# Mobile robot with arm and gripper

## Who needs it and why
- We are a small integrator. Our customers run laboratories and light production lines, and carry parts by hand between shelves, benches and machines.
- They need a self-navigating cabinet on wheels with a six-axis collaborative arm, a camera at the wrist and a two-finger gripper.
- We plan to build 60 a year.

## Work
- Lift 3.5 kg in the fingers at full reach, and grip parts up to 80 mm wide.
- Reach at least 850 mm from the shoulder axis to the tool face.
- Carry a fixture with parts, 500 N in all, on a free deck area of at least 500 x 500 mm.
- Drive at 1 m/s or more, and climb 5 % ramps fully loaded.
- Stay upright with the loaded arm stretched in any direction.
- Run 7 hours on a charge at a mean draw of 330 W, on 48 V.

## Limits
- Outside: 1,150 mm long and 700 mm wide at most.
- Deck no higher than 900 mm.
- Mass 200 kg at most.
- One person changes whatever stores the energy; no single lift over 15 kg.
- No cables hanging along the arm.
- Indoors, dry, some dust.

## Safety
- Halt when a person stands in its path.
- Emergency stop to IEC 60204-1, category 1.
- The arm holds its load when power fails. The robot can then be pushed away by hand.

## Must fit
- Tool face: ISO 9409-1-50-4-M6.
- Operator's USB, network and display sockets on the cabinet.
- 48 V charging, by hand plug and at a dock.

## Cost
- Parts and labour: EUR 35,000 a robot at most.
- Tooling: EUR 40,000 in all, at most.

# The design

**1. What the loads are**

Fully loaded, the robot is 195 kg, plus 51 kg on the deck and 3.5 kg in the fingers: 250 kg. A 5 % ramp asks 250 x 9.81 x 0.05 = 123 N.

The arm's worst case is level and straight. With the fingertips 1,144 mm from the shoulder, the payload gives 3.5 x 9.81 x 1.144 = 39 N m. The links' estimated weight adds 75, so the shoulder must hold 114 N m.

**2. Keeping the deck free: the arm stands near the nose**

The shoulder barrel sweeps a radius of 232 mm, 4 mm above the deck. With the arm in the middle of a 1,000 mm cabinet, only 268 mm would stay free at each end. I put its axis 339 mm forward of the middle, which leaves about 600 x 600 mm behind it. The deck lies at 800 mm.

**3. Keeping the drive wheels on the floor**

Two driven wheels at mid-length let the robot turn on the spot, and four casters carry it. Rigidly mounted, the driven wheels would hang at the foot of a ramp: the casters stand 340 mm ahead and 405 mm behind, so the gap is 340 x 0.05 x 405 / 745 = 9.2 mm.

So each wheel sits in a milled 6061 rocker, pivoted 140 mm behind the axle, with 11 mm of travel each way. A spring of 193 N stands 255 mm from the pivot: 193 x 255 / 140 = 350 N at the tyre, and the drive's own weight brings that to about 410 N.

- At a friction of 0.5, two tyres pull 410 N.
- At the ramp's foot the spring relaxes, which leaves about 315 N a tyre and so 315 N of pull, against 123 needed.
- Each gearmotor gives 24 N m, or 300 N at an 80 mm radius. Grip sets the limit, not torque.

**4. Two joint sizes for six axes**

One size throughout would save drawings, but the large joint's motor, gear and brake weigh 1.63 kg more than the small one's. Two of them at the wrist would add 2 x 1.63 x 9.81 x 0.87 = 28 N m, and the shoulder would need 142 N m against 130 rated. So three large and three small joints.

| Axis | Needs, N m | Rated / peak |
|---|---|---|
| Base | on a level floor, acceleration only | 130 / 180 |
| Shoulder | 114 | 130 / 180 |
| Elbow | 48 | 130 / 180 |
| Forearm roll | 12.6 | 14 / 36 |
| Wrist pitch | 11.3 | 14 / 36 |
| Tool roll | under 1, limited by the flat pads' hold; up to 1.4 with shaped ones | 14 / 36 |

The large motor gives 1.8 x 101 x 0.75 = 136 N m through its strain-wave gear, whose crossed roller bearing carries the link. A spring-applied brake of 1.5 N m holds 1.5 x 101 = 152 N m without power.

**5. Links that part again**

Each output flange enters the next link as a spigot. Eight radial screws hold it and two coiled spring pins carry the torque. The pins take up the scatter of holes drilled in separate parts and can be driven through for service. The upper arm and forearm are turned 6061 tubes.

**6. Wires that turn with the arm**

The six joints' shafts are hollow. A 5 mm lead passes the 15 mm tubes of base and shoulder, and a 3.3 mm one goes on from the elbow to the last joint, with a slack loop under each cap. The camera's coaxial lead lies in a loose coil of four turns in each output flange, so it bends instead of twisting. In the cabinet, most cables that change level pass through the lined windows of the shelves.

**7. A gripper that fits behind the fingers**

A ball-screw drive pulls a steel crosshead, which swings two parallelograms. At 800 N each jaw gets 800 / 2 x 13 / 50 = 104 N, about 90 after friction. Two rubber pads at a friction of 0.5 then hold 90 N, against a payload of 34 N. The crosshead slides in both shells, so a one-sided load doesn't bend the screw.

**8. Energy in two lifts**

The shift needs 330 x 7 = 2,310 Wh. One battery of that size would weigh 25 kg, over the lifting limit. Two of 48 V, 25 Ah and 13 kg would hold 2,400 Wh, only 4 % more than the shift needs, and fall short as they age. So I take two of 28 Ah in the same case, at 13 x 28 / 25 = 14.6 kg each. Their 2,688 Wh last the shift until an eighth is lost. They slide in low from the rear, onto blind plugs.

**9. A frame without jigs**

An 8 mm steel chassis plate keeps the centre of mass low and carries everything. Above it stands sawn 40 mm aluminium profile, screwed at its ends. A welded frame would need a jig, and a tapped hole for every bracket; slots take nuts anywhere. The arm bolts to a 20 mm plate on two posts of its own and the front rail, so its moments bypass the deck. The 8 mm deck covers an opening of 430 x 540 mm in the plate below. Under 500 N in the middle it sags 0.4 mm against the opening's edges.

**10. Seeing people, and stopping**

One safety scanner stands in a slot round the nose. The slot's ends and the arm's posts leave about 240 of its 275 degrees. A second scanner at the rear would take roughly a tenth of the cost limit, so reversing and turning on the spot are held to 0.3 m/s. At that speed it still runs into people, so the second one must go in, and the two must stand at opposite corners to see all round. A stop button slows all motion under power; after 0.6 s a relay closes the eight brakes of joints and wheels, and after 0.7 s the contactors open. A key switch frees the wheels. It needs current, and levers on the gearmotors would lie behind the side covers. So a pull cable runs from each wheel's brake to a handle in the back wall of the scanner slot, below the scan plane. Pulled and turned, the handle latches; pushed in, it closes the brake again. Before it drives off, the robot presses each wheel against its closed brake, which shows a handle left out.

**11. Processes for a small tooling budget**

Die-casting dies for two housing sizes would use up the tooling money. At 300 housings a year I sand-cast A356 round a core and machine only the three mouths, with their bores and holes.

**How it is made**
- Plates, shelves, covers, brackets: laser-cut, then bent or rolled; one thickness each, with open bends.
- Joint flanges, cans, shafts, tubes: turned, with bearing seats in line.
- Rockers, arm plate, gripper parts: milled, with corner radii for the cutter.
- Joint caps: ABS, moulded in simple two-part tools, with 1° draft and no undercuts.
- Nose shells: ABS sheet, vacuum-formed over raised tools.
- Knuckle cover: printed nylon, at 60 a year.
- Bought: motors, gears, brakes, encoders, bearings, wheels, casters, batteries, controllers, scanner, camera.

**Order of assembly**
1. Weld and coat the chassis; fit rockers, springs and casters.
2. Raise posts, scanner slot with its pull handles, loaded shelves, arm plate and crown.
3. Build each motor as a cartridge, and slide it into its housing from the output end; the gear follows, then encoder and board from behind.
4. Join the shoulder to the upper arm, add the base joint with its foot, then elbow, forearm, wrist and tool flange, threading leads; then close the caps.
5. Add camera and gripper; lower the arm and bolt it from below.
6. Slide in the batteries; fit the skirts, then the two deck halves round the foot, then nose and covers.

For service, five of the six joint boards lie under three cap screws each; to reach the forearm roll's, its housing comes off the forearm. The batteries come out once the side covers and a two-screw strap are off.

**Check against the brief**
- Payload 3.5 kg: met on estimated link masses, 114 of 130 N m. Forearm roll has only 10 % in hand, so the wrist must be weighed before release.
- Grip width: met, 100 mm against 80. Reach: met, 941 mm against 850.
- Deck: met, 500 N with 0.4 mm of sag, about 600 x 600 mm free against 500 x 500, 800 mm high against 900.
- Outside: met, 1,042 x 632 mm against 1,150 x 700, over knob, screw heads and stop buttons; up to 700 wide once the casters move out. That the corner scanners stay within this is still to be shown.
- Mass: to be weighed. The estimate is 195 kg, 2 of them for cables, which leaves 5 for the second scanner and the casters' move. If chassis plate and deck grow 68 mm wider with the casters, they alone take 5.6, so weight must then come off elsewhere.
- Speed: met, 1.2 m/s against 1. Ramp: met, also at its foot, with 315 N against 123.
- Upright: to be tested. Sideways, with the casters trailing inward to 169 mm from the middle, the body holds 295 N m. The arm takes 80 and the sprung wheels 139, which leaves about 75. A full deck load at that edge takes another 40, so the controller keeps the arm slow when it is stretched sideways. The last 35 goes with a push of 44 N at deck height: the casters must move out, by up to 34 mm a side within the width limit, and the wheel springs perhaps press less. What a hard stop of the arm and someone leaning on the deck ask has to be worked out. Neither the casters' new places nor the second scanner is in the model yet; its release waits for both. Lengthways I estimate at least 250 N m in hand with the arm stretched aft, and 150 with it stretched forward.
- 7 hours: met, 2,688 Wh run flat against 2,310. With an eighth lost, 2,352 are left, and the pair is due for replacement. The order fixes the size of their case, as the tray's hoop leaves only 2 mm.
- Lifts: to be weighed. The batteries' 14.6 kg is only scaled up, and the limit is 15, which their order states.
- Cables: met along the arm; one short loop shows at the camera.
- Dust: filtered cabinet air and sealed joints; to be tested.
- Person in the path: missed at the rear and close to the flanks, which are blind; to be tested in front. The scan plane lies near 300 mm, so it misses someone lying down; it must drop below 200 mm, where the casters leave the scanners little room. To see along the flanks they must also stand out from them, in the width that the casters need; a layout must show that both fit.
- Emergency stop: category 1 is missed with a full load, and down a ramp even when empty. From 1.2 m/s the tyres need 250 x 1.2 / 410 = 0.73 s, and down a ramp 300 / (410 - 123) = 1.05 s, but the brakes close after 0.6. Both delays must grow past 1.05 s, and further if the wheel springs press less; then to be tested. Holding without power: met for the arm, 152 against 114 N m at the shoulder. Not shown for the fingers: the ball screw can run back, so the order must state that its drive's brake holds 800 N. Pushing by hand: to be tested with the key and, for flat batteries, with the pull handles, which need no tool.
- Tool face: met, four M6 on a 50 mm circle with a 31.5 mm recess. Sockets: met, USB, network and display at the rear. Charging: met, 48 V by a socket at the rear and dock contacts at the nose.
- Cost: not costed, neither the robot against EUR 35,000 nor the tooling against 40,000; both have to be added up before release. Sand casting, laser-cut sheet, sawn profile and shared joint sizes serve it; the second scanner takes about EUR 3,500.

**Trade-offs still open**
- The pads resist only about 0.6 N m of twist, by estimate. Heavy parts must be gripped near their centre of mass. Held elsewhere they can turn and drop, so they need pads shaped to them, which aren't in the model yet; the buyer must name the parts. Even then 3.5 kg must stay well within 40 mm of the pads, where it uses up the forearm roll's last 14 - 12.6 = 1.4 N m.
- A square 10 mm sill asks about nine tenths of the front casters' load, some 750 N, which is more than the tyres pull. Sills need a bevel; whether the sites have any is still to be asked.
- The large motors' plugs have no latch and rely on their contacts' grip. Each needs a retaining clip, still to be drawn.

design.py (build123d, millimetres) builds the pieces and their assembly, and ends with product, the parts list, where each made piece names the folder of its shop programs. Its other words: bodies: what moves as one, the first standing still; joins: how the copies of a body hold; joints: a tree, each at 0 in the pose drawn; stops: copies that meet at the end of a range; loops: pins that close a linkage; couples: gears, screws, belts and cables; rolls: how it runs on the floor; springs: their two ends; cables: drawn only; order: each copy with the way it comes from, and how far; show: about six seconds of the product at work; along: threaded on before the wire is fixed; carries: the load of its use; yearly: how many are made in a year; spec: the ratings, loads, sizes and flows of such a product; drives: what moves each axis; tools: tool points with their payload; tolerances: datums, sizes and fits that matter, by piece. Part 1 of 4:

FILE: design.py
"""Mobile manipulator: a self-navigating cabinet base with a six-axis collaborative arm, a wrist camera and a two-finger gripper."""

from collections import defaultdict, namedtuple
from dataclasses import dataclass
from functools import cache
from math import asin, atan2, cos, degrees, hypot, radians, sin, sqrt, tan

from build123d import *


# ---------------------------------------------------------------- standard parts
PITCH = {2.5: 0.45, 3: 0.5, 4: 0.7, 5: 0.8, 6: 1, 8: 1.25, 10: 1.5, 12: 1.75}
CLEAR = {2.5: 2.9, 3: 3.4, 4: 4.5, 5: 5.5, 6: 6.6, 8: 9}
CAP_HEAD = {2.5: 4.5, 3: 5.5, 4: 7, 5: 8.5, 6: 10, 8: 13}
BUTTON_HEAD = {3: 5.7, 4: 7.6, 5: 9.5, 6: 10.5, 8: 14}
SINK_HEAD = 2.24  # ISO 10642, times the thread
SUNK = 0.25  # countersunk heads lie this far under the surface
WASHER = (28, 9, 3)  # ISO 7094 M8
LEAD_IN = 0.5
SLIP, WIDE_SLIP = 0.04, 0.06  # play of a spigot, and of one over 80 across, taken off the shaft
RACE_FIT = 0.02  # play of a rotor bearing's outer ring: the front one is bonded, the rear one floats
DOWEL_GRIP, DOWEL_PLAY = 0.02, 0.05  # a dowel's tight hole is reamed under size, and its free one over
CLINCH_HOLE = 5.4  # for an M4 self-clinching nut

# ---------------------------------------------------------------- cabinet
LENGTH, WIDTH, DECK_Z = 1000, 600, 800
END_Y, NOSE_Y, SIDE_X = -LENGTH / 2, LENGTH / 2, WIDTH / 2
CORNER_R, NOSE_R = 90, 230
DECK_NOSE_Y, DECK_T = 442, 8
SEAM_Y, SEAM = 256, 1  # where the side covers meet the nose
SKIN, TAPE = 2, 0.1  # the skirts are bonded on with tape
FLOOR_GAP, CHASSIS_T = 20, 8
CHASSIS_Z = FLOOR_GAP + CHASSIS_T
SKIRT_Z, APRON_Z = 36, 200
LINE_LOW, LINE_HIGH, LINE_GAP, RAMP_Y = 93, 155, 5, (-123, -3)  # the open joint between skirt and covers
SLOT_LOW, SLOT_HIGH = 250, 332
BAND_Z, PANEL_Z, PANEL_X = 780, 765, (170, 206)
RIM_Z, NOSE_RIM_Z = 680, 770
CROWN_T = 6
CROWN_Z = DECK_Z - DECK_T - CROWN_T
NOSE_T, NOSE_TOP, NOSE_DRAFT, NOSE_LAND = 3, 786, 1.5, 1
BROW, LIP = (62, 44), (24, 10)  # height and set-back of the nose's rounded top, and of its edges at the slot
LIGHT_Z, LIGHT_H, LIGHT_GAP, LIGHT_REACH = 757, 16, 1.5, 106  # reach: from where the two faces would meet
COVER_SCREWS = [(y, z) for y in (-321, 126) for z in (185, 696)]
KEY_AT, KEY_D = (145, 617), 12
PORT_Z = 779
PORTS = {"USB socket": (-155, 19, 18), "Network socket": (-115, 20, 17), "Display socket": (143, 36, 9)}  # x, cut-out
MOUTHS = {"USB socket": (12.5, 5.1, 2), "Network socket": (11.9, 10.5, 1), "Display socket": (31, 5, 1)}  # two of USB type A, RJ45, two of HDMI type A side by side
JACK_X, JACK_D, BUTTON_X, BUTTON_D = -76, 8, (58, 90), 12
KNOB_Z, KNOB_D, KNOB_THREAD = 768, 26, 16
CHARGE_Z, CHARGE_D = 66, 20
HAND_HOLE, HAND_HOLE_Y = (100, 60), -452  # in the chassis plate, behind the charging socket
STOP_D, STOP_Y, SIDE_STOP_Z, STOP_Z = 22, -100, 640, 610  # on the far side and the nose
DOCK_Z, DOCK_SCREW_X = 95, 45
NOSE_SCREW_X, BRACKET_Z, LOW_NOSE_SCREW_Z, WING_Z, WING_X, WING_PAD = 45, (420, 660), 180, 500, 240, 13
SLEEVE_D, SLEEVE_L, SLEEVE_FLANGE = 8, 3.5, (14, 1)  # the upper nose can grow under its screws
RIB_Z, RIB_W, RIB_T, RIB_ENDS = (215, 668), 25, 6, (10, 200)  # inside the side covers, from x to y
DECK_SCREWS = [(x, y) for x in (-272, 272) for y in (-400, -90, 180)]
NOSE_DECK_SCREWS = [(-130, 405), (0, 427), (130, 405)]

# Frame of 40 x 40 profile with 8 mm slots
BAR, BAR_SLOT, BAR_LIP, BAR_ROOM, BAR_DEPTH, BAR_CORE, BAR_THREAD = 40, 8.2, 4.5, 20, 12.25, 6.8, 24
POST_X, POST_Y = 250, (-300, SEAM_Y - BAR / 2)
ARM_Y, ARM_POST_X, ARM_PLATE = 339, 100, (260, 210, 20)
SHELF_RAIL_Z, SIDE_RAIL_Z = (360, 540), 450
SHELF_T, SHELF_W, SHELF_LIP, SHELF_SCREW_X, SHELF_WINDOW = 3, 452, 25, 180, (50, -250, 200)
TIE_X, TIE_PITCH, TRIM_T = 34, 90, 1.5
ARM_PLATE_SCREW_X, ARM_PLATE_BORE, DOWEL_SEAT, BRACKET_W = 100, 50, 9, 40

# The scanner stands in a notch of the slot's floor, levelled on four set screws in a steel bracket that props the floor too
SCANNER, SCANNER_Y, SCANNER_R, SCANNER_PLAY, SCANNER_SCREW, SCANNER_JACK = (101, 102, 80), 428, 14, 2, 35, 30
SCANNER_PLUG_X, SCANNER_STUB, SCANNER_PLUG, PLUG_WAY = 12, (12, 16), (15, 40, 8), 42  # two M12 sockets to IEC 61076-2-101; their plugs, with the depth of the thread
PROP_T, PROP_W, PROP_LEG, PROP_SCREW_Z, FLOOR_SCREW = 5, 320, 46, 214, (130, 420)
STAY_W, STAY_LEG, STAY_END_Y, STAY_SCREW_Z = 240, 40, 470, 360  # the bracket over the ceiling

# Running gear: the cabinet stands on four casters, and a sprung rocker presses each drive wheel on the floor with 410 N
WHEEL_D, WHEEL_W, TRACK, AXLE_D, KEY_W = 160, 45, 460, 20, 6
AXLE_Z = WHEEL_D / 2
GEARBOX_D, GEARBOX_L, GEARBOX_PILOT, GEARBOX_PCD, MOTOR_W, MOTOR_L = 80, 65, 60, 70, 60, 122
ROCKER_X, ROCKER_T, ROCKER_WEB, ROCKER_R, ROCKER_EDGE = 200, 25, 10, 46, 8  # ROCKER_X: its outer face
PIVOT_Y, PIVOT_Z, PIVOT_D, BUSH_D, BUSH_FLANGE = -140, 60, 16, 20, 2
BLOCK, BLOCK_SCREW_Y = (48, 64, 47), 22
TOE, HEEL = (96, 46), (-236, 35)  # y and z of the corners that stop the rocker on the chassis plate
SPRING_X, SPRING_Y, HORN_END, HORN_Z, HORN_TOP, HORN_BORE = ROCKER_X - ROCKER_T / 2, 115, 137, 64, 84, 18  # the spring stands on the rocker's horn
SPRING_D, SPRING_WIRE, SPRING_COILS, SPRING_FREE, SPRING_FITTED = 48, 4, 10, 145, 82  # 3.1 N/mm, 193 N as fitted
SEAT_D, SEAT_T, SEAT_PILOT, SEAT_PILOT_H, SEAT_BORE, SPANNER_PCD = 52, 4, SPRING_D - 2 * SPRING_WIRE - 1, 5, (15, 22), 28
SPRING_Z, ROD_D, ROD_L, ROD_NUT = HORN_TOP + SEAT_T, 8, 230, (13, 6.8)  # the rod reaches past the free spring, so its cap draws it down
RELEASE_AT, RELEASE_L = 7, 12  # the outlet of the pull cable that lifts a wheel's brake by hand
PULL_AT, PULL_D, PULL_L = (212, 268), 12, 25  # its handle, in the back wall of the scanner slot
WHEEL_WELL = (170, 287, 150)  # from x to x, and long: the wheel comes off its shaft inside it
REAR_CASTER, FRONT_CASTER = (200, -405), (194, 340)  # a front wheel swings 10 clear of the arm post
CASTERS = [(x * side, y) for x, y in (REAR_CASTER, FRONT_CASTER) for side in (1, -1)]
CASTER_D, CASTER_W, CASTER_H, CASTER_TRAIL, CASTER_HOLE, CASTER_STEM = 75, 28, 100, 25, 138, 12
BRIDGE_T, BRIDGE_W, BRIDGE_SPAN = 5, 80, 144

# Two batteries slide out of the panel end on a tray that lies level with the hatch
BATTERY, BATTERY_X, BATTERY_PLUG_Z, BATTERY_PLUG = (148, 260, 215), 75, 175, (22, 40, 30, 12)  # the plug's thread, length, nose and its height
BATTERY_PAD, PAD_SQUEEZED, STRAP_Z, STRAP_W, STRAP_LIP = (130, 44, 5), 3.5, 230, 50, 20
BATTERY_Y = POST_Y[0] - BAR / 2 + PAD_SQUEEZED + BATTERY[1] / 2
TRAY_T, TRAY_W, TRAY_WALL_Z, TRAY_BRIDGE_Y = 3, 304, 205, (-420, -190)
TRAY_Z = CASTER_H + BRIDGE_T + TRAY_T
HOOP_Y, HOOP_W, HOOP_PLAY, HOOP_EAR = -215, 110, 2, 10
HATCH_W, HATCH_Z = 370, 104

# The fan blows filtered air in at the top of the far side; it passes both shelves and leaves by the scanner slot and the wheel wells
FAN_Y, FAN_Z, FAN_W, FAN_H, FAN_SCREW, LOUVRE_W, LOUVRE_PITCH = 60, 600, 120, 25, 52.5, 7, 11

# Bought electrics: shelf, middle, size, what is ordered, grams
Unit = namedtuple("Unit", "shelf x y size order grams")
UNITS = {
    "Fuse block": Unit(0, -75, -205, (60, 90, 45), "fuse block 58 V with minus bar, 60 A main fuse and blade fuses of 25, 10 and 3 A", 250),
    "Branch fuses": Unit(0, -180, -40, (50, 100, 35), "fuse block 32 V with five blade fuses: 5 A, 3 A and three of 1 A", 120),
    "Charge relay": Unit(0, -75, 140, (60, 80, 50), "charge relay 60 V 30 A with two inputs, dead until it senses a charger, and two signal contacts: plug in, dock live", 300),
    "Precharge relay": Unit(0, 165, -190, (50, 90, 40), "precharge relay 48 V with 47 ohm 50 W resistor, 24 V coil", 200),
    "Converter": Unit(0, -95, -40, (100, 160, 40), "DC-DC converter 48 V to 24 V 300 W", 900),
    "Brake chopper": Unit(0, -170, 140, (60, 120, 40), "brake chopper with resistor, clamps at 58 V, 200 W", 600),
    "First contactor": Unit(0, 75, -225, (60, 50, 70), "DC contactor 48 V 100 A with mirror contact, 24 V coil", 400),
    "Second contactor": Unit(0, 75, -155, (60, 50, 70), "DC contactor 48 V 100 A with mirror contact, 24 V coil", 400),
    "Safety controller": Unit(0, 100, -65, (110, 70, 100), "two-channel safety controller 24 V 6 W with delayed outputs and speed monitor", 550),
    "Brake relay": Unit(0, 85, 2, (70, 40, 60), "two-channel safety relay 60 V DC 3 A with force-guided contacts in series and feedback, 24 V coils", 200),
    "Wheel driver": Unit(0, 95, 105, (100, 150, 35), "two-axis servo driver 48 V, 2 x 30 A peak, brake outputs with a supply input of their own, safe torque off", 750),
    "Arm controller": Unit(1, -125, -10, (170, 320, 110), "arm controller 48 V DC, CAN, safe stop inputs, with a 15 A fused drive output and separate inputs for the logic and for the brakes", 7000),
    "Computer": Unit(1, 110, -130, (130, 200, 60), "navigation computer 24 V 40 W with IMU, CAN and GMSL2 camera port, passively cooled", 2200),
    "Router": Unit(1, 100, 100, (110, 80, 30), "wireless router and switch 24 V 6 W", 350),
}
UNIT_SCREW_EDGE = 12


# ---------------------------------------------------------------- arm
@dataclass(frozen=True)
class Joint:
    """One size of joint. Its axis is z, its output points to -z and its neck to +x; the two axes cross at the origin."""

    name: str
    barrel: float
    neck: float
    wall: float
    out: float  # to the barrel's output end
    reach: float  # to the neck's end
    top: float  # to the top of the cap
    rim: float  # where the slanted rim crosses the axis
    slant: float
    cap_edge: float
    # All that follows lies inside
    ledge: float  # top of the shoulder that the cartridge is screwed to
    spigot: float
    spigot_len: float
    collar: float
    collar_len: float
    pocket: float
    radial_at: float
    screw: float
    screws: int
    pin: float  # two radial coiled spring pins clock each link and carry its torque; they take up the scatter of drilled holes
    gear_size: int
    gear: float
    gear_len: float
    gear_flange: float
    gear_pcd: float
    gear_screws: int
    gear_screw_len: float
    ring: float
    ring_pcd: float
    ring_holes: int
    ring_screw_len: float
    seal: float  # on the rotor shaft, in the gear's output ring
    seal_w: float
    spline: float
    wave_len: float
    wave_fit: float  # interference of the wave generator on the rotor shaft
    can: float
    can_flange: float
    can_end: float
    stator: float
    stator_len: float
    stack: float
    rotor: float
    rotor_bore: float
    bearing: str
    journal: float
    race: float
    race_w: float
    lip: float
    bore: float
    small_screw: float
    shield_pcd: float
    brake: float
    brake_len: float
    stud_pcd: float
    stud: float
    post: float
    encoder: float
    encoder_len: float
    tube: float
    tube_bore: float
    tail: float  # the tube's end, in its bearing
    tail_race: float
    tail_bearing: str
    board: float
    lead: float
    outlet: tuple  # the fused socket for the next thinner lead: its radius on the board, and its fuse in A
    coil: float  # radius of the camera lead's slack coil
    lead_z: float  # where the motor lead leaves the can
    grommet: tuple  # its hole, its bore and its length
    notch: tuple  # radius and size of the hole that lets the motor lead past the ledge
    torque: tuple  # rated and peak at the output, motor, brake: N m
    watts: int
    amps: float

    face = property(lambda s: -s.out - 1)  # where the next link seats
    gear_z = property(lambda s: s.face + s.collar_len)
    wave_z = property(lambda s: s.gear_z + s.seal_w + 1.5)
    can_z = property(lambda s: s.gear_z + s.gear_len)
    seat_z = property(lambda s: s.can_z + s.can_flange)
    front_z = property(lambda s: s.can_z + s.lip)
    rear_z = property(lambda s: s.can_end - SHIELD_PILOT)
    stator_z = property(lambda s: s.rear_z - 1 - s.stator_len)
    stack_z = property(lambda s: s.stator_z + (s.stator_len - s.stack) / 2)
    brake_z = property(lambda s: s.rear_z + s.race_w + WAVE_WASHER + s.lip)
    encoder_z = property(lambda s: s.brake_z + s.brake_len)
    board_z = property(lambda s: s.encoder_z + HEAD_T + s.stud)
    shaft_end = property(lambda s: s.encoder_z + 0.5 + s.encoder_len)
    ring_z = property(lambda s: s.shaft_end + 1)  # of the output encoder
    tail_z = property(lambda s: s.ring_z + s.encoder_len + 0.5)
    tube_end = property(lambda s: s.tail_z + TAIL_W)
    flats = property(lambda s: 0.95 * (s.journal - 1))  # they drive the brake disc
    seal_seat = property(lambda s: s.gear + 2)
    seal_depth = property(lambda s: 1 + s.collar_len / 2)
    coupler = property(lambda s: (s.stud_pcd / 2, 1.3 * s.small_screw + 2, s.board_z + BOARD_T + 2.6 * s.lead + 3))  # beside the stud at the neck
    rim_plane = property(lambda s: Plane(Pos(0, 0, s.rim) * Rot(0, -s.slant, 0)))


SHIELD_PILOT, WAVE_WASHER, HEAD_T, BOARD_T, CAP_WALL, RIM_GAP, GASKET_T = 3, 1.2, 2, 1.6, 2.5, 2, 3
SOCKET_ANGLE, MOTOR_LEAD_ANGLE, BRAKE_LEAD_ANGLE, ENCODER_LEAD_ANGLE = 47, 180, 278, 90
PHASE_SOCKET, PHASE_PITCH, PHASE_SOCKET_R, PHASE_PLUG_H = (11.5, 5.2, 10), 3.5, 39, 20  # the large motor's Amass MR30 socket under its board, beside the brake, and its height with the plug in
NECK_BLEND, CAP_DRAFT, RING_START, TAIL_W = 3, 1, 11.25, 4
CAN_PILOT, CAN_PLAY, BRAKE_PILOT, DISC_FLOAT = 1.5, 0.3, 1, 0.2
TOOL_LEAD, COAX, COIL_TURNS, COIL_DEPTH, COUPLER = 2, 1.13, 4, (4.2, 9.8), (4.5, 18)  # the gripper's lead; the camera's, with its coil in each output flange and its coupler under each cap
# The gears have the bolt circles of the hollow high-torque units of sizes 25 (140 N m on average, 204 at peak) and 14 (14 and 36).
# Through a gear of 75 % the large motor gives 136 N m, and 182 at 16 A; at 3030 rpm both motors induce less than 40 V.
LARGE = Joint(
    "Large", barrel=120, neck=118, wall=5, out=67, reach=69, top=90, rim=34, slant=24, cap_edge=10,
    ledge=-6, spigot=100, spigot_len=12, collar=104, collar_len=8, pocket=86, radial_at=6, screw=4, screws=8, pin=5,
    gear_size=25, gear=110, gear_len=34, gear_flange=20, gear_pcd=102, gear_screws=12, gear_screw_len=35, ring=85, ring_pcd=77, ring_holes=16, ring_screw_len=16, seal=32, seal_w=4,
    spline=62, wave_len=10, wave_fit=0.04, can=92, can_flange=6, can_end=23, stator=76, stator_len=35, stack=25, rotor=46, rotor_bore=30,
    bearing="6805", journal=25, race=37, race_w=7, lip=1.5, bore=20, small_screw=3, shield_pcd=84,
    brake=70, brake_len=14, stud_pcd=60, stud=13, post=24, encoder=40, encoder_len=3.5, tube=18, tube_bore=15, tail=17, tail_race=23, tail_bearing="6703",
    board=88, lead=5, outlet=(37.5, 10), coil=20, lead_z=17, grommet=(8, 5, 7.5), notch=(50, 9), torque=(130, 180, 1.8, 1.5), watts=570, amps=12)
SMALL = Joint(
    "Small", barrel=80, neck=78, wall=4, out=50, reach=49, top=68, rim=32, slant=20, cap_edge=7,
    ledge=-5, spigot=62, spigot_len=11, collar=65, collar_len=6, pocket=51, radial_at=5, screw=3, screws=8, pin=4,
    gear_size=14, gear=70, gear_len=24, gear_flange=15, gear_pcd=64, gear_screws=8, gear_screw_len=30, ring=50, ring_pcd=44, ring_holes=8, ring_screw_len=12, seal=22, seal_w=3,
    spline=36, wave_len=7, wave_fit=0.03, can=57.5, can_flange=5, can_end=15, stator=46, stator_len=24, stack=16, rotor=28, rotor_bore=20,
    bearing="6803", journal=17, race=26, race_w=5, lip=1, bore=13.5, small_screw=2.5, shield_pcd=52,
    brake=46, brake_len=11, stud_pcd=39, stud=11, post=19, encoder=26, encoder_len=2.5, tube=12.5, tube_bore=9, tail=12, tail_race=18, tail_bearing="6701",
    board=58, lead=3.3, outlet=(11.3, 1.5), coil=16.5, lead_z=8.5, grommet=(6, 3, 5.5), notch=(31.2, 5.5), torque=(14, 36, 0.4, 0.25), watts=120, amps=3)
GEAR_RATIO = 101  # 100:1 gear with the flexspline held

SHOULDER_Z, UPPER_ARM, FOREARM, FOREARM_OFFSET = 864, 443, 420, 126
POSE = {"base": 9, "shoulder": -18, "elbow": 101.5, "forearm roll": 0, "wrist pitch": -41.5, "tool roll": 0}
FOOT_H, FOOT_D, FOOT_T, FOOT_BORE, FOOT_PCD = 54, 150, 16, 90, 132  # under the deck
ARM_PLATE_Z = SHOULDER_Z + LARGE.face - FOOT_H
TOP_RAIL_Z = ARM_PLATE_Z - ARM_PLATE[2] - BAR / 2
UPPER_WAIST, UPPER_BORE = 100, 90
UPPER_LEN = UPPER_ARM - 2 * LARGE.reach
KNUCKLE_D, KNUCKLE_END, KNUCKLE_EDGE, KNUCKLE_SPIGOT, KNUCKLE_SEAT, KNUCKLE_WEB, KNUCKLE_PASS = 100, 44, 8, 88, 28, 8, 52
KNUCKLE_COVER_Y, ELBOW_SCREWS = 34, 8  # the elbow bears less than half the shoulder's torque
FORE_ROOT, FORE_WAIST, FORE_END, FORE_BORE, FORE_THROAT, FORE_SPIGOT, FORE_PCD, FORE_STRAIGHT = 82, 72, 76, 64, 58, 68, 72, 26
ROLL_BACK = 62  # the roll housing's rear end
ROLL_BOARD_TURN = 120  # its board is plugged in at the mouth and lowered with this turn, which lays the three short leads round it
WRIST_STEP = SMALL.reach - SMALL.face
FORE_LEN = FOREARM - WRIST_STEP - ROLL_BACK - KNUCKLE_SEAT

# Tool flange to ISO 9409-1-50-4-M6. Here and in the gripper z runs from the wrist's centre toward the fingers.
FLANGE_Z, FLANGE_STEP, FLANGE_D, FLANGE_PCD, FLANGE_RECESS, FLANGE_RECESS_H, FLANGE_PIN = 78, 4, 63, 50, 31.5, 6.2, 6
CAMERA, CAMERA_Y, CAMERA_Z, CAMERA_SCREW_X, CAMERA_SHEET, CAMERA_TAB = (80, 18, 28), 58, 64, 15, 3, 44
CAMERA_JACK_X, CAMERA_JACK, CAMERA_PLUG, PLUG_GAP, CATCH = -31, (7, 10), (9.5, 17, 6), 2, 0.4  # FAKRA to ISO 20860-1, beside the bracket; the angled plug and its ferrule
CAMERA_LEAD_Y, CAMERA_LEAD_Z, CAMERA_LEAD_WAY = 19.5, 67, 8  # the lead leaves the flange beside the tool socket
ADAPTER_Z, BODY_Z = FLANGE_Z + CAMERA_SHEET, 102
TONGUE, TONGUE_SCREW_X, ADAPTER_BORE = (35, 18, 12), 14.3, 22.5  # the drive reaches through the adapter
FLANGE_BORE, FLANGE_PASS, TOOL_SOCKET_Z, TOOL_SOCKET_T, TOOL_CONTACTS = 24, 20, 64.5, 2, 12  # the socket lies under the floor of the recess, which stays free for any pilot
TOOL_POST_Z, TOOL_PLUG_Z, TOOL_PLUG_FLOOR, DRIVE_TAIL = FLANGE_Z - FLANGE_RECESS_H - 0.5, 66.8, 73, (19.6, 3)  # the plug caps the drive's tail, and mates as the gripper slides on
PILOT_PLAY = 0.12  # lets the adapter's pilot and its pin go in together
BODY_W, BODY_T, HEAD_W, HEAD_Z, HEAD_END = 40, 28, 90, 192, 217
SHELL_SCREW_X, SHELL_SCREW_Z, NOTCH_Z, GREASE_PLUG = 15.75, (124, 156), 166, (9, 209)
DRIVE_D, DRIVE_L, DRIVE_SCREW_X, PLATE_Z, PLATE = 22, 90, 9, 172, (28, 22, 4)
SPINDLE_D, SPINDLE_END, NUT_D, NUT_L, NUT_NOSE = 6, 212, 12, 12, 10
CROSSHEAD, LEVER, LEVER_NOSE, LEVER_LEVEL = (38, 13, 12), 13, 7, 6  # the lever lies level at this link angle
LEVER_TAPER, LEVER_NECK_R, LEVER_ROOT_R = 10, 1.6, 5  # it widens with its bending moment
WAY_W, WAY_PLAY, WAY_R, SLIDE_T = 24, 0.06, 2.2, 19  # the crosshead's slide runs in both shells and keeps side loads off the ball screw
INNER_PIVOT, OUTER_PIVOT, LINK, LINK_W, LINK_T, PIN_D = (29, 201), (40, 199), 50, 7.5, 8, 3
LINK_ANGLE, STROKE = 12, 100
FINGER_T, FINGER_LEN, FINGER_IN, FINGER_W, PAD = 13, 31, 6.4, 8, (2, 13, 20)  # from the inner link's end pin
JAW_X = INNER_PIVOT[0] - FINGER_IN - PAD[0]  # the pad's face with the links upright
LINK_SHUT, LINK_OPEN = (degrees(asin((x - JAW_X) / LINK)) for x in (0, STROKE / 2))


def crosshead_z(angle):
    return INNER_PIVOT[1] + LEVER * sin(radians(angle - LEVER_LEVEL))


# ---------------------------------------------------------------- bent sheet: middle line, its corner radius, thickness, plane
Fold = namedtuple("Fold", "points radius t plane")


def round_the_end(inset, to_y, ease=0):
    x, y = SIDE_X + ease - inset - SKIN / 2, END_Y + inset + SKIN / 2
    return Fold([(-x, to_y), (-x, y), (x, y), (x, to_y)], CORNER_R - inset - SKIN / 2, SKIN, Plane.XY)


def round_the_nose(inset, from_y, tip, ease=0):
    x, y = SIDE_X + ease - inset - SKIN / 2, tip - inset - SKIN / 2
    return Fold([(x, from_y), (x, y), (-x, y), (-x, from_y)], NOSE_R - inset - SKIN / 2, SKIN, Plane.XY)


def side_cover_fold(side):
    x, y = side * (SIDE_X - SKIN / 2), END_Y + SKIN / 2
    return Fold([(side * SEAM / 2, y), (x, y), (x, SEAM_Y)], CORNER_R - SKIN / 2, SKIN, Plane.XY)


def round_the_light(inset, t, short):
    """Round the right corner of the panel end, stopping short of the ends of the cover's light slot."""
    x, y = SIDE_X - inset - t / 2, END_Y + inset + t / 2
    return Fold([(SIDE_X - LIGHT_REACH + short, y), (x, y), (x, END_Y + LIGHT_REACH - short)], CORNER_R - inset - t / 2, t, Plane.XY)


def channel(half, base, tip, t, plane, foot=0):
    """A U, or with a foot a hat, bent at an inner radius of one thickness."""
    leg = [(half + foot, tip)] * bool(foot) + [(half, tip), (half, base)]
    return Fold([(-x, y) for x, y in leg] + leg[::-1], 1.5 * t, t, plane)


RIM_JOINT_Y = DECK_NOSE_Y - NOSE_R - 20
SKIRT, NOSE_SKIRT = round_the_end(0, SEAM_Y, TAPE), round_the_nose(0, SEAM_Y + SEAM, NOSE_Y, TAPE)
APRON, NOSE_APRON = round_the_end(SKIN, SEAM_Y - 20), round_the_nose(SKIN, SEAM_Y - 20, NOSE_Y)
RIM, NOSE_RIM = round_the_end(SKIN, RIM_JOINT_Y), round_the_nose(SKIN, RIM_JOINT_Y, DECK_NOSE_Y)
BRIDGE = channel((BRIDGE_SPAN + BRIDGE_T) / 2, CASTER_H + BRIDGE_T / 2, CHASSIS_Z, BRIDGE_T, Plane.YZ)
TRAY_BACK_Y = BATTERY_Y + BATTERY[1] / 2
TRAY = Fold([(END_Y + 3 * SKIN, TRAY_Z - TRAY_T / 2), (TRAY_BACK_Y + TRAY_T / 2, TRAY_Z - TRAY_T / 2), (TRAY_BACK_Y + TRAY_T / 2, TRAY_WALL_Z)], 1.5 * TRAY_T, TRAY_T, Plane.YZ)
HOOP = channel(BATTERY_X + BATTERY[0] / 2 + HOOP_PLAY + SKIN / 2, TRAY_Z + BATTERY[2] + HOOP_PLAY + SKIN / 2, TRAY_Z, SKIN, Plane.XZ)
STRAP = channel((STRAP_W - SKIN) / 2, SKIN / 2, STRAP_LIP, SKIN, Plane.YZ)
SHELF = channel((SHELF_W - SHELF_T) / 2, SHELF_T / 2, SHELF_LIP, SHELF_T, Plane.XZ)
NOSE_BRACKET = channel(ARM_POST_X - 24, NOSE_Y - NOSE_T - SKIN / 2, ARM_Y + (BAR + SKIN) / 2, SKIN, Plane.XY, foot=40)
NOSE_CENTRE = Vector(SIDE_X - NOSE_R, NOSE_Y - NOSE_R)
WING_SEAT = NOSE_CENTRE + Vector(1, 1).normalized() * (NOSE_R - SLEEVE_L - SKIN / 2)
WING_BRACKET = Fold([(POST_X + 18, SEAM_Y + SKIN / 2), (WING_X, SEAM_Y + SKIN / 2), (WING_X, WING_SEAT.Y + WING_SEAT.X - WING_X), tuple(WING_SEAT + Vector(-1, 1).normalized() * WING_PAD)[:2]],
                    1.5 * SKIN, SKIN, Plane.XY)
SLOT_HALF = (SLOT_HIGH - SLOT_LOW) / 2
SLOT_PLATE = Fold([(NOSE_Y, -SLOT_HALF - SKIN / 2), (SEAM_Y + SKIN / 2, -SLOT_HALF - SKIN / 2), (SEAM_Y + SKIN / 2, -0.25)], 1.5 * SKIN, SKIN, Plane.YZ)
SLOT_SCREW_Z = 16
ARM_POST_FACE, PROP_Z, STAY_Z = ARM_Y + BAR / 2, SLOT_LOW - SKIN, SLOT_HIGH + SKIN
SCANNER_BRACKET = Fold([(NOSE_Y, PROP_Z - PROP_T / 2), (ARM_POST_FACE + PROP_T / 2, PROP_Z - PROP_T / 2), (ARM_POST_FACE + PROP_T / 2, PROP_Z - PROP_LEG)], 1.5 * PROP_T, PROP_T, Plane.YZ)
CEILING_BRACKET = Fold([(STAY_END_Y, STAY_Z + SKIN / 2), (ARM_POST_FACE + SKIN / 2, STAY_Z + SKIN / 2), (ARM_POST_FACE + SKIN / 2, STAY_Z + STAY_LEG)], 1.5 * SKIN, SKIN, Plane.YZ)
CAMERA_BRACKET = Fold([(-FLANGE_D / 2, FLANGE_Z + CAMERA_SHEET / 2), (CAMERA_Y - CAMERA_SHEET / 2, FLANGE_Z + CAMERA_SHEET / 2), (CAMERA_Y - CAMERA_SHEET / 2, CAMERA_Z - 11)],
                      1.5 * CAMERA_SHEET, CAMERA_SHEET, Plane.YZ)
LENS, LED_STRIP = round_the_light(0, SKIN, LIGHT_GAP + 1), round_the_light(2 * SKIN, 2, 2)


def slipping(d):
    return d - (WIDE_SLIP if d > 80 else SLIP)


# ================================================================ features that many pieces share
UP, DOWN = (Align.CENTER, Align.CENTER, Align.MIN), (Align.CENTER, Align.CENTER, Align.MAX)
FLIP = Rot(180, 0, 0)


def facing(origin, way):
    """A place whose z points the given way."""
    return Plane(origin, z_dir=way).location


def polar(r, angle, z=0):
    return r * cos(radians(angle)), r * sin(radians(angle)), z


def both_sides(points):
    return points + [(-x, y) for x, y in points[::-1]]


def circle_of(pcd, count, z, start=0, flip=False):
    return [Pos(polar(pcd / 2, start + 360 * k / count, z)) * (FLIP if flip else Pos()) for k in range(count)]


def round_about(d, count, z):
    """Places on a cylinder's skin that face outward, half a step off the x axis."""
    return [Rot(0, 0, 360 * (k + 0.5) / count) * Pos(d / 2, 0, z) * Rot(0, 90, 90) for k in range(count)]


def across(d, z):
    """Two opposite places on a cylinder's skin, between its screws."""
    return [Rot(0, 0, angle) * Pos(d / 2, 0, z) * Rot(0, 90, 0) for angle in (90, 270)]


def drilled(places, d, depth):
    with Locations(*places):
        Hole(d / 2, depth)


def tapped(places, d, depth, blind=False):
    drilled(places, d, depth)
    if blind:
        drilled(places, d - PITCH[d], depth + 3 * PITCH[d])


def countersunk(places, d, depth):
    with Locations(*places):
        CounterSinkHole(CLEAR[d] / 2, SINK_HEAD * d / 2 + SUNK, depth, counter_sink_angle=90)


def ring(outer, inner, z0, z1, mode=Mode.ADD):
    with BuildSketch(Plane.XY.offset(z0)) as section:
        Circle(outer / 2)
        if inner:
            Circle(inner / 2, mode=Mode.SUBTRACT)
    extrude(section.sketch, z1 - z0, mode=mode)


def turned(*corners, mode=Mode.ADD):
    """Revolves a section about z. A corner is (diameter, z), or (diameter, z, chamfer)."""
    points = [Vector(c[0] / 2, c[1]) for c in corners]
    cut = []
    for k, (corner, p) in enumerate(zip(corners, points)):
        sides = (points[k - 1], points[(k + 1) % len(points)]) if any(corner[2:]) else ()
        cut += [p + (q - p).normalized() * corner[2] for q in sides] or [p]
    with BuildSketch(Plane.XZ) as section:
        Polygon(*cut, align=None)
    revolve(section.sketch, Axis.Z, mode=mode)


def prism(plane, points, amount, both=False, mode=Mode.ADD):
    with BuildSketch(plane) as section:
        Polygon(*points, align=None)
    extrude(section.sketch, amount, dir=plane.z_dir, both=both, mode=mode)


def sheet(fold, start, end):
    """The bent strip, from start to end across its plane."""
    with BuildSketch(fold.plane.offset(start)) as section:
        with BuildLine():
            FilletPolyline(*fold.points, radius=fold.radius)
        trace(line_width=fold.t)
    extrude(section.sketch, end - start, dir=fold.plane.z_dir)


def plan(inset, tip, z=0):
    """The cabinet's outline."""
    x = SIDE_X - inset
    with BuildSketch() as outline:
        with BuildLine():
            FilletPolyline((-x, 0), (-x, END_Y + inset), (x, END_Y + inset), (x, 0), radius=CORNER_R - inset)
            FilletPolyline((x, 0), (x, tip - inset), (-x, tip - inset), (-x, 0), radius=NOSE_R - inset)
        make_face()
    return Pos(0, 0, z) * outline.sketch


def on_end(x, z, inset=0):
    return facing((x, END_Y + inset, z), (0, -1, 0))


def on_nose(x, z, inset=0):
    return facing((x, NOSE_Y - inset, z), (0, 1, 0))


def on_wing(side, z, inset=0):
    """Half way round a corner of the nose."""
    x, y, _ = NOSE_CENTRE + Vector(1, 1).normalized() * (NOSE_R - inset)
    return facing((side * x, y, z), (side, 1, 0))


def on_side(side, y, z, inset=0):
    return facing((side * (SIDE_X - inset), y, z), (side, 0, 0))


def below_line(rise):
    """Side view of all that lies under the stepped line, moved up by rise."""
    return [(END_Y - 1, 0), (NOSE_Y, 0), (NOSE_Y, LINE_HIGH + rise), (RAMP_Y[1], LINE_HIGH + rise), (RAMP_Y[0], LINE_LOW + rise), (END_Y - 1, LINE_LOW + rise)]


def light_shape(side, short, height):
    """A round-ended bar that wraps the corner at the lights' height."""
    reach, r = LIGHT_REACH - short, height / 2
    with BuildPart() as bar:
        with Locations((side * SIDE_X, END_Y, LIGHT_Z)):
            Box(2 * (reach - r), 2 * (reach - r), height)
        with Locations(on_end(side * (SIDE_X - reach + r), LIGHT_Z), on_side(side, END_Y + reach - r, LIGHT_Z)):
            Cylinder(r, 20)
    return bar.part


# ================================================================ chassis and running gear
POSTS = [(x, y) for y in POST_Y for x in (POST_X, -POST_X)]
ARM_POSTS = [(ARM_POST_X, ARM_Y), (-ARM_POST_X, ARM_Y)]
BLOCK_X = ROCKER_X + BUSH_FLANGE + BLOCK[0] / 2
FAN_SCREWS = [(x, y) for x in (FAN_SCREW, -FAN_SCREW) for y in (FAN_SCREW, -FAN_SCREW)]


def make_chassis_plate():
    with BuildPart() as part:
        extrude(plan(SKIN, NOSE_Y, FLOOR_GAP), CHASSIS_T, dir=(0, 0, 1))
        with BuildSketch():
            with Locations(*CASTERS):
                Circle(CASTER_HOLE / 2)
            with GridLocations(WHEEL_WELL[0] + WHEEL_WELL[1], 0, 2, 1):
                RectangleRounded(WHEEL_WELL[1] - WHEEL_WELL[0], WHEEL_WELL[2], 8)
            with Locations((0, HAND_HOLE_Y)):
                RectangleRounded(*HAND_HOLE, 15)
        extrude(amount=CHASSIS_Z, mode=Mode.SUBTRACT)
        countersunk([Pos(x, y, FLOOR_GAP) * FLIP for x, y in POSTS + ARM_POSTS], 8, CHASSIS_T)
        tapped([(x, PIVOT_Y + y, CHASSIS_Z) for x in (BLOCK_X, -BLOCK_X) for y in (BLOCK_SCREW_Y, -BLOCK_SCREW_Y)], 8, CHASSIS_T)
        tapped([(x, SPRING_Y, CHASSIS_Z) for x in (SPRING_X, -SPRING_X)], ROD_D, CHASSIS_T)
    return part.part


APRON_NUTS, RIM_NUTS = ([on_side(side, y, z, SKIN) for side in (1, -1) for y, z in COVER_SCREWS if low < z < high] for low, high in ((0, APRON_Z), (RIM_Z, DECK_Z)))
NOSE_APRON_NUTS = [on_nose(side * x, z, SKIN) for side in (1, -1) for x, z in ((NOSE_SCREW_X, LOW_NOSE_SCREW_Z), (DOCK_SCREW_X, DOCK_Z))] + [on_wing(side, LOW_NOSE_SCREW_Z, SKIN) for side in (1, -1)]
WING_NUTS = [on_wing(1, 0, SLEEVE_L)]
BRACKET_NUTS = [on_nose(x, 0, NOSE_T) for x in (NOSE_SCREW_X, -NOSE_SCREW_X)]


def make_apron():
    """The chassis' black wall, which shows under the skirt and in the joint above it."""
    with BuildPart() as part:
        sheet(APRON, CHASSIS_Z, APRON_Z)
        drilled([on_end(0, CHARGE_Z)], CHARGE_D + 0.4, 10)
        drilled(APRON_NUTS, CLINCH_HOLE, SKIN)
        with BuildSketch(Plane.XZ.offset(-END_Y)):  # battery hatch
            with Locations((0, APRON_Z)):
                RectangleRounded(HATCH_W, 2 * (APRON_Z - HATCH_Z), 4)
        extrude(amount=-2 * SKIN, mode=Mode.SUBTRACT)
    return part.part


def make_nose_apron():
    with BuildPart() as part:
        sheet(NOSE_APRON, CHASSIS_Z, APRON_Z)
        drilled([on_nose(0, DOCK_Z)], 16, 10)
        drilled(NOSE_APRON_NUTS, CLINCH_HOLE, SKIN)
    return part.part


def make_caster_bridge():
    with BuildPart() as part:
        sheet(BRIDGE, -BRIDGE_W / 2, BRIDGE_W / 2)
        drilled([(0, 0, CASTER_H + BRIDGE_T)], CASTER_STEM + 1, BRIDGE_T)
    return part.part


ROCKER_OUTLINE = [TOE, (TOE[0], HORN_Z), (HORN_END, HORN_Z), (HORN_END, HORN_TOP), (SPRING_Y - SEAT_D / 2 - ROCKER_EDGE, HORN_TOP), (0, AXLE_Z + 25), (PIVOT_Y, AXLE_Z + 25),
                  (HEEL[0], PIVOT_Z), HEEL, (0, HEEL[1]), (0, TOE[1])]
HORN_SEAT = facing((SPRING_Y, HORN_TOP - AXLE_Z, -ROCKER_T / 2), (0, 1, 0))


def make_rocker():
    """Carries a wheel drive. It lies flat with the axle on z and its outer face at z = 0; x runs toward the nose and y up."""
    pivot = PIVOT_Y, PIVOT_Z - AXLE_Z
    with BuildPart() as part:
        with BuildSketch() as outline:
            Circle(ROCKER_R)
            Polygon(*[(y, z - AXLE_Z) for y, z in ROCKER_OUTLINE], align=None)
            fillet(outline.vertices(), ROCKER_EDGE)
        extrude(amount=-ROCKER_T)
        drilled([(0, 0, 0)], GEARBOX_PILOT, ROCKER_T)
        drilled([Pos(0, 0, -ROCKER_T) * FLIP], GEARBOX_D + 1, ROCKER_T - ROCKER_WEB)
        drilled(circle_of(GEARBOX_PCD, 4, 0, 45), CLEAR[6], ROCKER_WEB)
        with Locations(Pos(*pivot, -ROCKER_T) * FLIP):
            CounterSinkHole(PIVOT_D / 2, PIVOT_D / 2 + LEAD_IN, ROCKER_T, counter_sink_angle=90)
        drilled([HORN_SEAT], HORN_BORE, HORN_TOP - HORN_Z)
    return part.part


def make_left_rocker():
    with BuildPart() as part:
        add(make_rocker())
        mirror(about=Plane.YZ, mode=Mode.REPLACE)
    return part.part


def make_wheel_spring():
    with BuildPart() as part:
        ring(SPRING_D, SPRING_D - 2 * SPRING_WIRE, 0, SPRING_FITTED)
    return part.part


def make_spring_seat():
    """Bonded into the rocker's horn; its bore leaves the rod room as the rocker swings."""
    (narrow, wide), spigot, top = SEAT_BORE, HORN_BORE - SLIP, SEAT_T + SEAT_PILOT_H
    with BuildPart() as part:
        turned((narrow, -SEAT_PILOT_H), (spigot, -SEAT_PILOT_H, LEAD_IN), (spigot, 0), (SEAT_D, 0, LEAD_IN), (SEAT_D, SEAT_T, LEAD_IN), (SEAT_PILOT, SEAT_T), (SEAT_PILOT, top, 1),
               (wide, top), (wide, SEAT_T / 2), (narrow, SEAT_T / 2))
    return part.part


def make_spring_cap():
    """Screwed down the rod with a pin spanner, it sets the wheel's load."""
    with BuildPart() as part:
        turned((0, -SEAT_PILOT_H), (SEAT_PILOT, -SEAT_PILOT_H, 1), (SEAT_PILOT, 0), (SEAT_D, 0, LEAD_IN), (SEAT_D, SEAT_T, LEAD_IN), (0, SEAT_T))
        tapped([(0, 0, SEAT_T)], ROD_D, SEAT_T + SEAT_PILOT_H)
        drilled(circle_of(SPANNER_PCD, 2, SEAT_T), 5, SEAT_T + SEAT_PILOT_H)
    return part.part


def make_pivot_block():
    with BuildPart() as part:
        Box(*BLOCK, align=UP)
        drilled([facing((BLOCK[0] / 2, 0, PIVOT_Z - CHASSIS_Z), (1, 0, 0))], BUSH_D, BLOCK[0])
        drilled([(0, y, BLOCK[2]) for y in (BLOCK_SCREW_Y, -BLOCK_SCREW_Y)], CLEAR[8], BLOCK[2])
    return part.part


CLIP_Z, CLIP_GROOVE, CLIP_T = BLOCK[0] + 2 * BUSH_FLANGE + 0.3, 12, 1.3  # DIN 6799 12
CENTRE_D = 4


def make_pivot_pin():
    """Pressed into the rocker, whose outer face is z = 0."""
    run, groove_end = PIVOT_D - 0.05, CLIP_Z + CLIP_T + 0.05
    with BuildPart() as part:
        turned((0, -ROCKER_T - 3), (20, -ROCKER_T - 3, LEAD_IN), (20, -ROCKER_T), (PIVOT_D + 0.05, -ROCKER_T), (PIVOT_D + 0.05, -1), (run, -0.5), (run, CLIP_Z), (CLIP_GROOVE, CLIP_Z),
               (CLIP_GROOVE, groove_end), (run, groove_end), (run, groove_end + 3, 1), (CENTRE_D, groove_end + 3), (0, groove_end + 3 - CENTRE_D / 2 / tan(radians(30))))
    return part.part


BATTERY_PLUGS = [facing((x, TRAY_BACK_Y, BATTERY_PLUG_Z), (0, -1, 0)) for x in (BATTERY_X, -BATTERY_X)]


def make_battery_tray():
    """Its back wall stops the batteries and holds their plugs."""
    with BuildPart() as part:
        sheet(TRAY, -TRAY_W / 2, TRAY_W / 2)
        with BuildSketch(Plane.XY.offset(TRAY_Z)):
            with Locations((0, HOOP_Y)):
                RectangleRounded(TRAY_W + 2 * HOOP_EAR, HOOP_W + 2 * HOOP_EAR, 4)
        extrude(amount=-TRAY_T)
        drilled(BATTERY_PLUGS, BATTERY_PLUG[0] + 0.4, TRAY_T)
    return part.part


def make_battery_hoop():
    """Guides the batteries onto their plugs and keeps them down."""
    with BuildPart() as part:
        sheet(HOOP, -HOOP_W / 2, HOOP_W / 2)
    return part.part


def make_battery_pad():
    with BuildPart() as part:
        with BuildSketch():
            RectangleRounded(*BATTERY_PAD[:2], 5)
        extrude(amount=BATTERY_PAD[2])
    return part.part


def make_battery_strap():
    """A channel from post to post, which shuts the batteries in."""
    with BuildPart() as part:
        sheet(STRAP, -POST_X - 18, POST_X + 18)
        drilled([(x, 0, SKIN) for x in (POST_X, -POST_X)], CLEAR[6] + 1.4, SKIN)
    return part.part


# ================================================================ frame
def bar_section():
    """The profile's outline and its four corner voids, as corner points."""
    h, slot, room, floor = BAR / 2, BAR_SLOT / 2, BAR_ROOM / 2, BAR / 2 - BAR_DEPTH
    half = [(slot, h - BAR_LIP), (room, h - BAR_LIP), (room, h - BAR_LIP - 2), (slot, floor)]
    side = [(h, h - 1.5), (h - 1.5, h), (slot, h), *half, *[(-x, y) for x, y in half[::-1]], (-slot, h)]
    void = [(12.5, 12.5), (17.5, 12.5), (17.5, 17.5), (12.5, 17.5)]
    quarters = lambda points: [[(x * c - y * s, x * s + y * c) for x, y in points] for c, s in ((1, 0), (0, 1), (-1, 0), (0, -1))]
    return sum(quarters(side), []), quarters(void)


def make_bar(length, across_x=(), across_y=()):
    """A length of profile along z, tapped M8 at both ends, with holes for the screws of rails."""
    outline, voids = bar_section()
    with BuildPart() as part:
        with BuildSketch():
            Polygon(*outline, align=None)
            for void in voids:
                Polygon(*void, align=None, mode=Mode.SUBTRACT)
            Circle(BAR_CORE / 2, mode=Mode.SUBTRACT)
        extrude(amount=length)
        tapped([FLIP, Pos(0, 0, length)], 8, BAR_THREAD)
        for heights, way in ((across_x, Vector(1, 0, 0)), (across_y, Vector(0, 1, 0))):
            for z in heights:
                drilled([facing(way * BAR / 2 + (0, 0, z - CHASSIS_Z), way)], CLEAR[8], BAR)
    return part.part


def make_post():
    return make_bar(CROWN_Z - CHASSIS_Z, (*SHELF_RAIL_Z, TOP_RAIL_Z), (SIDE_RAIL_Z,))


def make_arm_post():
    return make_bar(ARM_PLATE_Z - ARM_PLATE[2] - CHASSIS_Z)


def make_cross_rail():
    return make_bar(2 * POST_X - BAR)


def make_side_rail():
    return make_bar(POST_Y[1] - POST_Y[0] - BAR)


SHELF_SCREWS = [(x, y) for y in POST_Y for x in (SHELF_SCREW_X, -SHELF_SCREW_X)]

def unit_screws(unit):
    """From the unit's middle: two on a diagonal, four under a heavy one."""
    x, y = (size / 2 - UNIT_SCREW_EDGE for size in unit.size[:2])
    return [(x, y), (-x, -y)] + [(x, -y), (-x, y)] * (unit.grams > 2000)


def make_shelf(level):
    width, y0, y1 = SHELF_WINDOW
    with BuildPart() as part:
        sheet(SHELF, -POST_Y[1] - 18, -POST_Y[0] + 18)
        with BuildSketch():
            with Locations((0, (y0 + y1) / 2)):  # cable way
                RectangleRounded(width, y1 - y0, 12)
                with GridLocations(2 * TIE_X, TIE_PITCH, 2, 5):  # for cable ties
                    SlotOverall(9, 4, rotation=90)
        extrude(amount=SHELF_T, mode=Mode.SUBTRACT)
        drilled([(x, y, SHELF_T) for x, y in SHELF_SCREWS], CLEAR[6] + 0.4, SHELF_T)
        drilled([(u.x + x, u.y + y, SHELF_T) for u in UNITS.values() if u.shelf == level for x, y in unit_screws(u)], CLEAR[4] + 0.3, SHELF_T)
    return part.part


def make_power_shelf():
    return make_shelf(0)


def make_control_shelf():
    return make_shelf(1)


def make_arm_plate():
    """The arm's axis is z, and its seat z = 0."""
    width, length, t = ARM_PLATE
    rail_y = POST_Y[1] - ARM_Y
    with BuildPart() as part:
        with BuildSketch():
            with Locations((0, rail_y - BAR / 2 + length / 2)):
                RectangleRounded(width, length, 20)
            Circle(ARM_PLATE_BORE / 2, mode=Mode.SUBTRACT)
        extrude(amount=-t)
        drilled(circle_of(FOOT_PCD, 4, 0, 45) + circle_of(2 * ARM_POST_X, 2, 0), CLEAR[8], t)
        drilled([(x, rail_y, 0) for x in (ARM_PLATE_SCREW_X, -ARM_PLATE_SCREW_X)], CLEAR[6], t)
        drilled(circle_of(FOOT_PCD, 2, 0, 90), 6 - DOWEL_GRIP, DOWEL_SEAT + 2)
        drilled(circle_of(FOOT_PCD, 2, 0, 90), 5.8, DOWEL_SEAT + 3)
    return part.part


FLOOR_SCREWS = both_sides([FLOOR_SCREW])
SCANNER_SCREWS, SCANNER_PLUGS = (both_sides([(x, SCANNER_Y)]) for x in (SCANNER_SCREW, SCANNER_PLUG_X))
SCANNER_JACKS = both_sides([(SCANNER_SCREW, SCANNER_Y + y) for y in (SCANNER_JACK, -SCANNER_JACK)])


def make_slot_ceiling():
    """With half the slot's back wall; it lies turned over, and the slot's middle is z = 0."""
    with BuildPart() as part:
        sheet(SLOT_PLATE, -SIDE_X, SIDE_X)
        extrude(plan(NOSE_T + 2, NOSE_Y - LIP[1]), SLOT_HALF + SKIN, both=True, mode=Mode.INTERSECT)
        with BuildSketch(Plane.XY.offset(-SLOT_HALF)):
            with Locations(*ARM_POSTS):
                RectangleRounded(BAR + 2, BAR + 2, 2)
        extrude(amount=-SKIN, mode=Mode.SUBTRACT)
        with BuildSketch(Plane.XZ.offset(-SEAM_Y)):
            with Locations((0, -SLOT_SCREW_Z)):
                with GridLocations(2 * POST_X, 0, 2, 1):
                    Circle(CLEAR[6] / 2 + 0.2)
                with GridLocations(80, 0, 5, 1):  # air outlet
                    SlotOverall(66, 8)
        extrude(amount=-SKIN, mode=Mode.SUBTRACT)
    return part.part


def make_slot_plate():
    """The slot's floor, notched so that the scanner slides in from the front."""
    with BuildPart() as part:
        add(make_slot_ceiling())
        with BuildSketch(Plane.XY.offset(-SLOT_HALF)):
            with Locations((0, SCANNER_Y - SCANNER[1] / 2 - SCANNER_PLAY)):
                RectangleRounded(SCANNER[0] + 2 * SCANNER_PLAY, 2 * SCANNER[1], SCANNER_R + SCANNER_PLAY, align=(Align.CENTER, Align.MIN))
        extrude(amount=-SKIN, mode=Mode.SUBTRACT)
        drilled([(x, y, -SLOT_HALF) for x, y in FLOOR_SCREWS], CLEAR[4] + 1, SKIN)
        drilled([facing((x, SEAM_Y + SKIN, PULL_AT[1] - SLOT_LOW - SLOT_HALF), (0, 1, 0)) for x in (PULL_AT[0], -PULL_AT[0])], PULL_D + 0.4, SKIN)
    return part.part


def make_scanner_bracket():
    with BuildPart() as part:
        sheet(SCANNER_BRACKET, -PROP_W / 2, PROP_W / 2)
        extrude(plan(NOSE_T + 5, NOSE_Y - LIP[1]), SLOT_LOW, dir=(0, 0, 1), mode=Mode.INTERSECT)
        with BuildSketch(Plane.XY.offset(PROP_Z)):
            with Locations((0, SCANNER_Y - SCANNER_PLUG[0])):
                RectangleRounded(PLUG_WAY, SCANNER[1], 8, align=(Align.CENTER, Align.MIN))
        extrude(amount=-PROP_T, mode=Mode.SUBTRACT)
        drilled([(x, y, PROP_Z) for x, y in SCANNER_SCREWS], CLEAR[5] + 0.3, PROP_T)
        tapped([(x, y, PROP_Z) for x, y in SCANNER_JACKS], 5, PROP_T)
        tapped([(x, y, PROP_Z) for x, y in FLOOR_SCREWS], 4, PROP_T)
        drilled([facing((x, ARM_POST_FACE + PROP_T, PROP_SCREW_Z), (0, 1, 0)) for x, _ in ARM_POSTS], CLEAR[6] + 0.4, PROP_T)
    return part.part


def make_ceiling_bracket():
    with BuildPart() as part:
        sheet(CEILING_BRACKET, -STAY_W / 2, STAY_W / 2)
        drilled([facing((x, ARM_POST_FACE + SKIN, STAY_SCREW_Z), (0, 1, 0)) for x, _ in ARM_POSTS], CLEAR[6] + 0.4, SKIN)
    return part.part


def make_nose_bracket():
    with BuildPart() as part:
        sheet(NOSE_BRACKET, -BRACKET_W / 2, BRACKET_W / 2)
        drilled([facing((x, y + BAR / 2 + SKIN, 0), (0, 1, 0)) for x, y in ARM_POSTS], CLEAR[6] + 1.4, SKIN)
        drilled(BRACKET_NUTS, CLINCH_HOLE, SKIN)
    return part.part


def make_wing_bracket():
    """From a front post to the corner of the upper nose; turned over, it serves the left side."""
    with BuildPart() as part:
        sheet(WING_BRACKET, -BRACKET_W / 2, BRACKET_W / 2)
        drilled([facing((POST_X, SEAM_Y + SKIN, 0), (0, 1, 0))], CLEAR[6] + 0.4, SKIN)
        drilled(WING_NUTS, CLINCH_HOLE, SKIN)
    return part.part


# ================================================================ crown, deck and covers
def make_crown_plate():
    """Ties the posts together and carries rim and deck."""
    top = CROWN_Z + CROWN_T
    with BuildPart() as part:
        extrude(plan(2 * SKIN, DECK_NOSE_Y, CROWN_Z), CROWN_T, dir=(0, 0, 1))
        with BuildSketch(Plane.XY.offset(CROWN_Z)):
            with Locations((0, END_Y)):  # room behind the sockets
                RectangleRounded(2 * PANEL_X[0] + 20, 130, 10)
            with Locations((0, -90)):
                RectangleRounded(2 * POST_X - 70, 540, 40)
            with Locations((0, ARM_Y)):
                Circle(FOOT_D / 2 + 2)
        extrude(amount=CROWN_T, mode=Mode.SUBTRACT)
        countersunk([(x, y, top) for x, y in POSTS], 8, CROWN_T)
        tapped([(x, y, top) for x, y in DECK_SCREWS + NOSE_DECK_SCREWS], 5, CROWN_T)
    return part.part


def make_rim():
    """The dark band under the deck; at the panel end it holds the sockets."""
    with BuildPart() as part:
        sheet(RIM, RIM_Z, DECK_Z - DECK_T)
        with BuildSketch(Plane.XZ.offset(-END_Y)):
            for x, width, height in PORTS.values():
                with Locations((x, PORT_Z)):
                    Rectangle(width, height)
            for x, z, d in [(JACK_X, PORT_Z, JACK_D), (0, KNOB_Z, KNOB_THREAD)] + [(x, PORT_Z, BUTTON_D) for x in BUTTON_X]:
                with Locations((x, z)):
                    Circle(d / 2 + 0.2)
        extrude(amount=-2 * SKIN, mode=Mode.SUBTRACT)
        for side in (1, -1):
            add(light_shape(side, 6, LIGHT_H - 9), mode=Mode.SUBTRACT)
        drilled(RIM_NUTS, CLINCH_HOLE, SKIN)
    return part.part


def make_nose_rim():
    with BuildPart() as part:
        sheet(NOSE_RIM, NOSE_RIM_Z, DECK_Z - DECK_T)
    return part.part


def make_deck_part(way, screws):
    """The deck parts at the arm's axis, so that it closes round the foot."""
    with BuildPart() as part:
        extrude(plan(0, DECK_NOSE_Y, DECK_Z - DECK_T), DECK_T, dir=(0, 0, 1))
        split(bisect_by=Plane((0, ARM_Y + way * 0.2, 0), z_dir=(0, way, 0)))
        drilled([(0, ARM_Y, DECK_Z)], LARGE.barrel + 4, DECK_T)
        countersunk([(x, y, DECK_Z) for x, y in screws], 5, DECK_T)
    return part.part


def make_deck():
    return make_deck_part(-1, DECK_SCREWS)


def make_nose_deck():
    return make_deck_part(1, NOSE_DECK_SCREWS)


FAN_SEAT = Plane((SKIN - SIDE_X, FAN_Y, FAN_Z), x_dir=(0, -1, 0), z_dir=(-1, 0, 0)).location


def make_side_cover(side):
    with BuildPart() as part:
        sheet(side_cover_fold(side), LINE_LOW, BAND_Z)
        prism(Plane.YZ, below_line(LINE_GAP / 2), WIDTH, both=True, mode=Mode.SUBTRACT)
        with BuildSketch(Plane.XZ.offset(-END_Y)):
            Polygon((-PANEL_X[1], BAND_Z), (-PANEL_X[0], PANEL_Z), (PANEL_X[0], PANEL_Z), (PANEL_X[1], BAND_Z), align=None)
            with Locations((0, KNOB_Z)):
                Circle(KNOB_D / 2 + 1)
        extrude(amount=-SKIN, mode=Mode.SUBTRACT)
        add(light_shape(side, 0, LIGHT_H), mode=Mode.SUBTRACT)
        drilled([on_side(side, y, z) for y, z in COVER_SCREWS], CLEAR[4] + 0.9, SKIN)
        if side > 0:
            drilled([on_end(*KEY_AT)], KEY_D + 0.4, SKIN)
        else:
            drilled([on_side(side, STOP_Y, SIDE_STOP_Z)], STOP_D + 0.4, SKIN)
            drilled([FAN_SEAT * Pos(x, y, SKIN) for x, y in FAN_SCREWS], CLEAR[4] + 0.3, SKIN)
            with BuildSketch(Plane(FAN_SEAT)):  # air inlet
                for rise in range(-4 * LOUVRE_PITCH, 5 * LOUVRE_PITCH, LOUVRE_PITCH):
                    with Locations((0, rise)):
                        SlotOverall(2 * round(sqrt((FAN_W / 2 - 5) ** 2 - rise ** 2)), LOUVRE_W)
            extrude(amount=SKIN, mode=Mode.SUBTRACT)
    return part.part


def make_cover_rib():
    """Bonded inside a side cover, it holds the leg that closes the panel end; turned over, it serves the left side."""
    with BuildPart() as part:
        with BuildSketch():
            add(plan(SKIN, NOSE_Y))
            add(plan(SKIN + RIB_W, NOSE_Y), mode=Mode.SUBTRACT)
            with Locations(RIB_ENDS):
                Rectangle(WIDTH, LENGTH, align=(Align.MIN, Align.MAX), mode=Mode.INTERSECT)
        extrude(amount=RIB_T / 2, both=True)
    return part.part


def make_right_cover():
    return make_side_cover(1)


def make_left_cover():
    return make_side_cover(-1)
